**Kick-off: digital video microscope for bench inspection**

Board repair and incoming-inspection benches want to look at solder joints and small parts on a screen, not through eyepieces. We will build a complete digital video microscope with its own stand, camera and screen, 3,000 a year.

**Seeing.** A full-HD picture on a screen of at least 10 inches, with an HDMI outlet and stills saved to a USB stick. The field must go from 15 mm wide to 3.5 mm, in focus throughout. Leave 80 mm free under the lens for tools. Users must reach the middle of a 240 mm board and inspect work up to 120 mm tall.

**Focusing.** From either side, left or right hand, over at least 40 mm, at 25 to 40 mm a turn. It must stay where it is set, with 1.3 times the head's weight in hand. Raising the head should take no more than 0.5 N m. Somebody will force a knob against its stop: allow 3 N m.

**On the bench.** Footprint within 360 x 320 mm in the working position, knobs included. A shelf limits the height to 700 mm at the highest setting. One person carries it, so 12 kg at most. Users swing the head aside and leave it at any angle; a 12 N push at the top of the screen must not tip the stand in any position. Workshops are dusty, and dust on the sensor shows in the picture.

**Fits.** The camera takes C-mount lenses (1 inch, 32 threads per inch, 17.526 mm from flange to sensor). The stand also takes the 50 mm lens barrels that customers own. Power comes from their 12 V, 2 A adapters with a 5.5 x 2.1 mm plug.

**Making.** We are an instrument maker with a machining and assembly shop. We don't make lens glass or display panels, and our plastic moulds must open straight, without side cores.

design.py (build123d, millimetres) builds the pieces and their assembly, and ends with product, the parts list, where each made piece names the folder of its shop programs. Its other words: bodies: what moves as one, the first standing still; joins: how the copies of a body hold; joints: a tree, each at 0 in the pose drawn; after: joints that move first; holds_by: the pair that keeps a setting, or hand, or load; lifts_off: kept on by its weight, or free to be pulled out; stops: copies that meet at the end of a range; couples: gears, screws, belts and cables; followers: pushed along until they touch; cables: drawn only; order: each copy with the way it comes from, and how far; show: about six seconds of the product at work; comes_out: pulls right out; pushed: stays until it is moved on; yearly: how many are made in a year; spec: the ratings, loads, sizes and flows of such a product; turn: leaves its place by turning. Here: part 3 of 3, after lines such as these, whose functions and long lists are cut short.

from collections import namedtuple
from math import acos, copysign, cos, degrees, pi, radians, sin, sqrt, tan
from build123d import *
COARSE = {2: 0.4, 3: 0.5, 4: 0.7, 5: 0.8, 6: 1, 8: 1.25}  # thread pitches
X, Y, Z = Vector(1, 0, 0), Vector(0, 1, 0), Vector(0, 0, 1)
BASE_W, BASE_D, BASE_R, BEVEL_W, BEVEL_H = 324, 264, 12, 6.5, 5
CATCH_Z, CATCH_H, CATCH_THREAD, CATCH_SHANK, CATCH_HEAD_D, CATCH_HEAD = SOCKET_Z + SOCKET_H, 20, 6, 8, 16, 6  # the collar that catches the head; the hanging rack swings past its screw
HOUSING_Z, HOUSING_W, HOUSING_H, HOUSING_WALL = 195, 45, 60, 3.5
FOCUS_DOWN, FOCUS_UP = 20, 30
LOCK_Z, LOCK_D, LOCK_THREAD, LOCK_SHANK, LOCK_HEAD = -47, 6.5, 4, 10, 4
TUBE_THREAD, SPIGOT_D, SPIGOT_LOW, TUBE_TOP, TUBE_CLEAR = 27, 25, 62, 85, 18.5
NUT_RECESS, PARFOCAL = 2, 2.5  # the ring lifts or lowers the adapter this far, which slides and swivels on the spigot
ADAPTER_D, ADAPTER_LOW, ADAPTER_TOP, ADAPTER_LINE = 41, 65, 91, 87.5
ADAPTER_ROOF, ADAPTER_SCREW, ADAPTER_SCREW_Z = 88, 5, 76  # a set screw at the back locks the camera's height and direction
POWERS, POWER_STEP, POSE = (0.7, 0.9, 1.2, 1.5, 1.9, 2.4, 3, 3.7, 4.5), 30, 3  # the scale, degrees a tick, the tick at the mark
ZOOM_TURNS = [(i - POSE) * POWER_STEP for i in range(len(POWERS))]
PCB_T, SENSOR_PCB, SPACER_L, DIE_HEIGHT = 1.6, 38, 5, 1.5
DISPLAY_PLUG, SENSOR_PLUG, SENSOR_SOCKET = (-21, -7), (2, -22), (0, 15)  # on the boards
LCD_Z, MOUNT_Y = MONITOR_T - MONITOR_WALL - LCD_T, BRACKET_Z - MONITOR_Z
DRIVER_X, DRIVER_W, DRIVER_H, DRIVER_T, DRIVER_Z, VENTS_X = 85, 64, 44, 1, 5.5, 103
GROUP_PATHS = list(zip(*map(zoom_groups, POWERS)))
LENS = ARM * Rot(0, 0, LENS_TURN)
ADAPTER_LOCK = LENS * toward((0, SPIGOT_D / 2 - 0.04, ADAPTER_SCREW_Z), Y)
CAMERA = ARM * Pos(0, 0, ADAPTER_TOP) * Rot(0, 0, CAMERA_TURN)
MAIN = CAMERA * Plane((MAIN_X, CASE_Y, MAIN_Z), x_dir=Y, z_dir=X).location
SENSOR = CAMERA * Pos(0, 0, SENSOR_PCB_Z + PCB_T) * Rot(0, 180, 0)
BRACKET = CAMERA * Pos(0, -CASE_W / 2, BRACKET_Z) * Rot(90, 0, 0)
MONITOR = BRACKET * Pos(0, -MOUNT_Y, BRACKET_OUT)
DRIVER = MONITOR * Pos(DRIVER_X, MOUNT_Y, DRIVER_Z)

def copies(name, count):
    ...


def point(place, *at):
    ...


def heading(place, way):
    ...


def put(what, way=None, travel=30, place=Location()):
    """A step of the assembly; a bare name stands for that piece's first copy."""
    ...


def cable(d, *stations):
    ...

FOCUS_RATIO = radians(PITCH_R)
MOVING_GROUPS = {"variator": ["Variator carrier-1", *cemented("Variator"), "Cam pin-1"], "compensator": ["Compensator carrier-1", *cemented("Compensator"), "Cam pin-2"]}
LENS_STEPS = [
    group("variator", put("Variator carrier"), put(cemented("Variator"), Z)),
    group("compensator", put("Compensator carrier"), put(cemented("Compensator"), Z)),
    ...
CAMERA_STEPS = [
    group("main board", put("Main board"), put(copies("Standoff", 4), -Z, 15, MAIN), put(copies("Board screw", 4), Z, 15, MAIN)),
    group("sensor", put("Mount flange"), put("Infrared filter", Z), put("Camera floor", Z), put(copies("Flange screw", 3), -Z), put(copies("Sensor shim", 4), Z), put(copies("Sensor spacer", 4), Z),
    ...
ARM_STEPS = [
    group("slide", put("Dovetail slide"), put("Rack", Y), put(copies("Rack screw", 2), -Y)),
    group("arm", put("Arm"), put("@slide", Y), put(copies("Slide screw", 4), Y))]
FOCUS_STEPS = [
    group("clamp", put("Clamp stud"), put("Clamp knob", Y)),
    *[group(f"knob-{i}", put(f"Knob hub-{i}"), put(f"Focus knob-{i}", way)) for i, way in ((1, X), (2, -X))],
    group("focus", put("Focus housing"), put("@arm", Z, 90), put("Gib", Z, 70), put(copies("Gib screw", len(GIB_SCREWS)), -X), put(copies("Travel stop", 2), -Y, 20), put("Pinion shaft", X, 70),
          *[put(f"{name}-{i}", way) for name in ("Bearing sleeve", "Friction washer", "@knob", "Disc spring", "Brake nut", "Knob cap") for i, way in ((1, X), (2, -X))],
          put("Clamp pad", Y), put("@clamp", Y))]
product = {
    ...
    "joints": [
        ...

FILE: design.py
        {"name": "parfocal", "type": "turn-slide", "on": "lens", "moves": "camera", "at": point(LENS, 0, 0, ADAPTER_SCREW_Z), "axis": [0, 0, 1], "comes_out": True,
         "range": {"slide": [-PARFOCAL, TUBE_TOP - ADAPTER_LOW], "turn": [-180, 180]}, "after": {"adapter screw": 180}, "holds_by": ["Adapter screw tip-1", "Camera tube-1"]},
        {"name": "adapter screw", "type": "screw", "on": "camera", "moves": "adapter screw", "at": point(ADAPTER_LOCK, 0, 0, 0), "axis": heading(LENS, Y),
         "pitch": COARSE[ADAPTER_SCREW], "range": [0, 9 * 360], "comes_out": True},
        {"name": "zoom lock", "type": "screw", "on": "lens", "moves": "zoom lock", "at": point(LENS, 0, 0, LOCK_Z), "axis": heading(LENS, X), "pitch": COARSE[LOCK_THREAD],
         "range": [0, 9 * 360], "comes_out": True},
        {"name": "zoom", "type": "hinge", "on": "lens", "moves": "zoom", "at": point(LENS, 0, 0, 0), "axis": [0, 0, 1], "range": [ZOOM_TURNS[0], ZOOM_TURNS[-1]],
         "after": {"zoom lock": 180}, "holds_by": ["Zoom lock screw-1", "Zoom ring-1"]},
        *[{"name": name, "type": "slide", "on": "lens", "moves": name, "at": point(LENS, 0, 0, path[POSE]), "axis": [0, 0, 1], "range": [min(path) - path[POSE], max(path) - path[POSE]]}
          for name, path in zip(MOVING_GROUPS, GROUP_PATHS)]],

    "stops": [{"joint": "height.slide", "at": CATCH_Z + CATCH_H - HOUSING_Z, "between": ["Focus housing-1", "Pillar collar-1"]},
              {"joint": "collar.slide", "at": 0, "between": ["Pillar collar-1", "Pillar socket-1"]},
              {"joint": "collar.slide", "at": HOUSING_Z - CATCH_H - CATCH_Z, "between": ["Pillar collar-1", "Focus housing-1"]},
              *[{"joint": "focus", "at": at, "between": ["Travel stop-1", "Focus housing-1"]} for at in (-FOCUS_DOWN, FOCUS_UP)],
              *[{"joint": "zoom", "at": at, "between": ["Zoom ring-1", "Zoom stop-1"]} for at in (ZOOM_TURNS[0], ZOOM_TURNS[-1])]],
    "couples": [{"follows": "focus", "drive": "knob", "ratio": FOCUS_RATIO, "between": ["Rack-1", "Pinion shaft-1"]}],
    "followers": [{"joint": name, "between": [members[-1], "Cam barrel-1"], "pushed": True} for name, members in MOVING_GROUPS.items()]
    + [{"joint": "parfocal.slide", "between": ["C mount adapter-1", "Lock ring-1"], "toward": -1}],
    "cables": [
        cable(2.5, (SENSOR, (SENSOR_SOCKET[0], SENSOR_SOCKET[1] + 2.5, PCB_T + 1.5), Y), (CAMERA, (0, 28, 26), Z), (CAMERA, (2, 14, 40), -Y), (MAIN, (*SENSOR_PLUG, PCB_T + 4), -Z)),
        cable(3, (MAIN, (DISPLAY_PLUG[0] - 3, DISPLAY_PLUG[1], PCB_T + 1.6), Z - X), (BRACKET, (0, 0, -6), Z), (MONITOR, (0, MOUNT_Y, 0), Z), (MONITOR, (12, MOUNT_Y, 7), X), (DRIVER, (-DRIVER_W / 2, 0, DRIVER_T + 0.8), X)),
        cable(1.2, (DRIVER, (DRIVER_W / 2, 0, DRIVER_T + 1), X), (MONITOR, (DRIVER_X + 38, MOUNT_Y - 15, 7.5), -Y), (MONITOR, (DRIVER_X + 38, MOUNT_Y - 30, LCD_Z - 0.5), -Y))],
    "spec": {"volts": 12, "watts": 9, "size": [BASE_W, None, 537], "grams": 10970, "mates": [["Mount flange-1", "C-mount 1-32 UN"]],
             "work": [{"drive": "knob", "by": "hand", "out": "focus", "travel": FOCUS_DOWN + FOCUS_UP}], "loads": [{"joint": "knob", "newton_metres": 3}]},
    "order": [
        put("Base"), *[put([f"Foot-{i}", f"Foot washer-{i}"], -Z) for i in (1, 2, 3, 4)], put(copies("Foot screw", 4), -Z),
        put("Pillar socket", Z), put(copies("Socket washer", 3), -Z), put(copies("Socket screw", 3), -Z), put("Pillar", Z), put("Pillar cap", Z),
        put("Pillar collar", Z, 280), put("Collar screw", X, 15),
        *ARM_STEPS, *FOCUS_STEPS, put("@focus", Z, 140), *LENS_STEPS, put("@lens", Z, 100), *CAMERA_STEPS, put("@camera", Z),
        put("Zoom lock screw", X, 15, LENS), *[put([f"Ring screw-{i}", f"Ring screw tip-{i}"], way, 15) for i, way in ((1, X), (2, -X))], put("Lens thumbscrew", -Y, 15)],
    "show": [{"move": {"collar screw": 180}, "seconds": 0.3}, {"move": {"collar.slide": 86}, "seconds": 1}, {"move": {"collar screw": 0}, "seconds": 0.3},
             {"move": {"clamp": 180}, "seconds": 0.4}, {"move": {"height.slide": -40}, "seconds": 1}, {"move": {"clamp": 0}, "seconds": 0.4}, {"light": True, "seconds": 0.4},
             {"move": {"knob": 260}, "seconds": 1}, {"move": {"knob": -140}, "seconds": 1.3}, {"move": {"zoom lock": 180}, "seconds": 0.3}, {"move": {"zoom": 140}, "seconds": 1.2}],
}
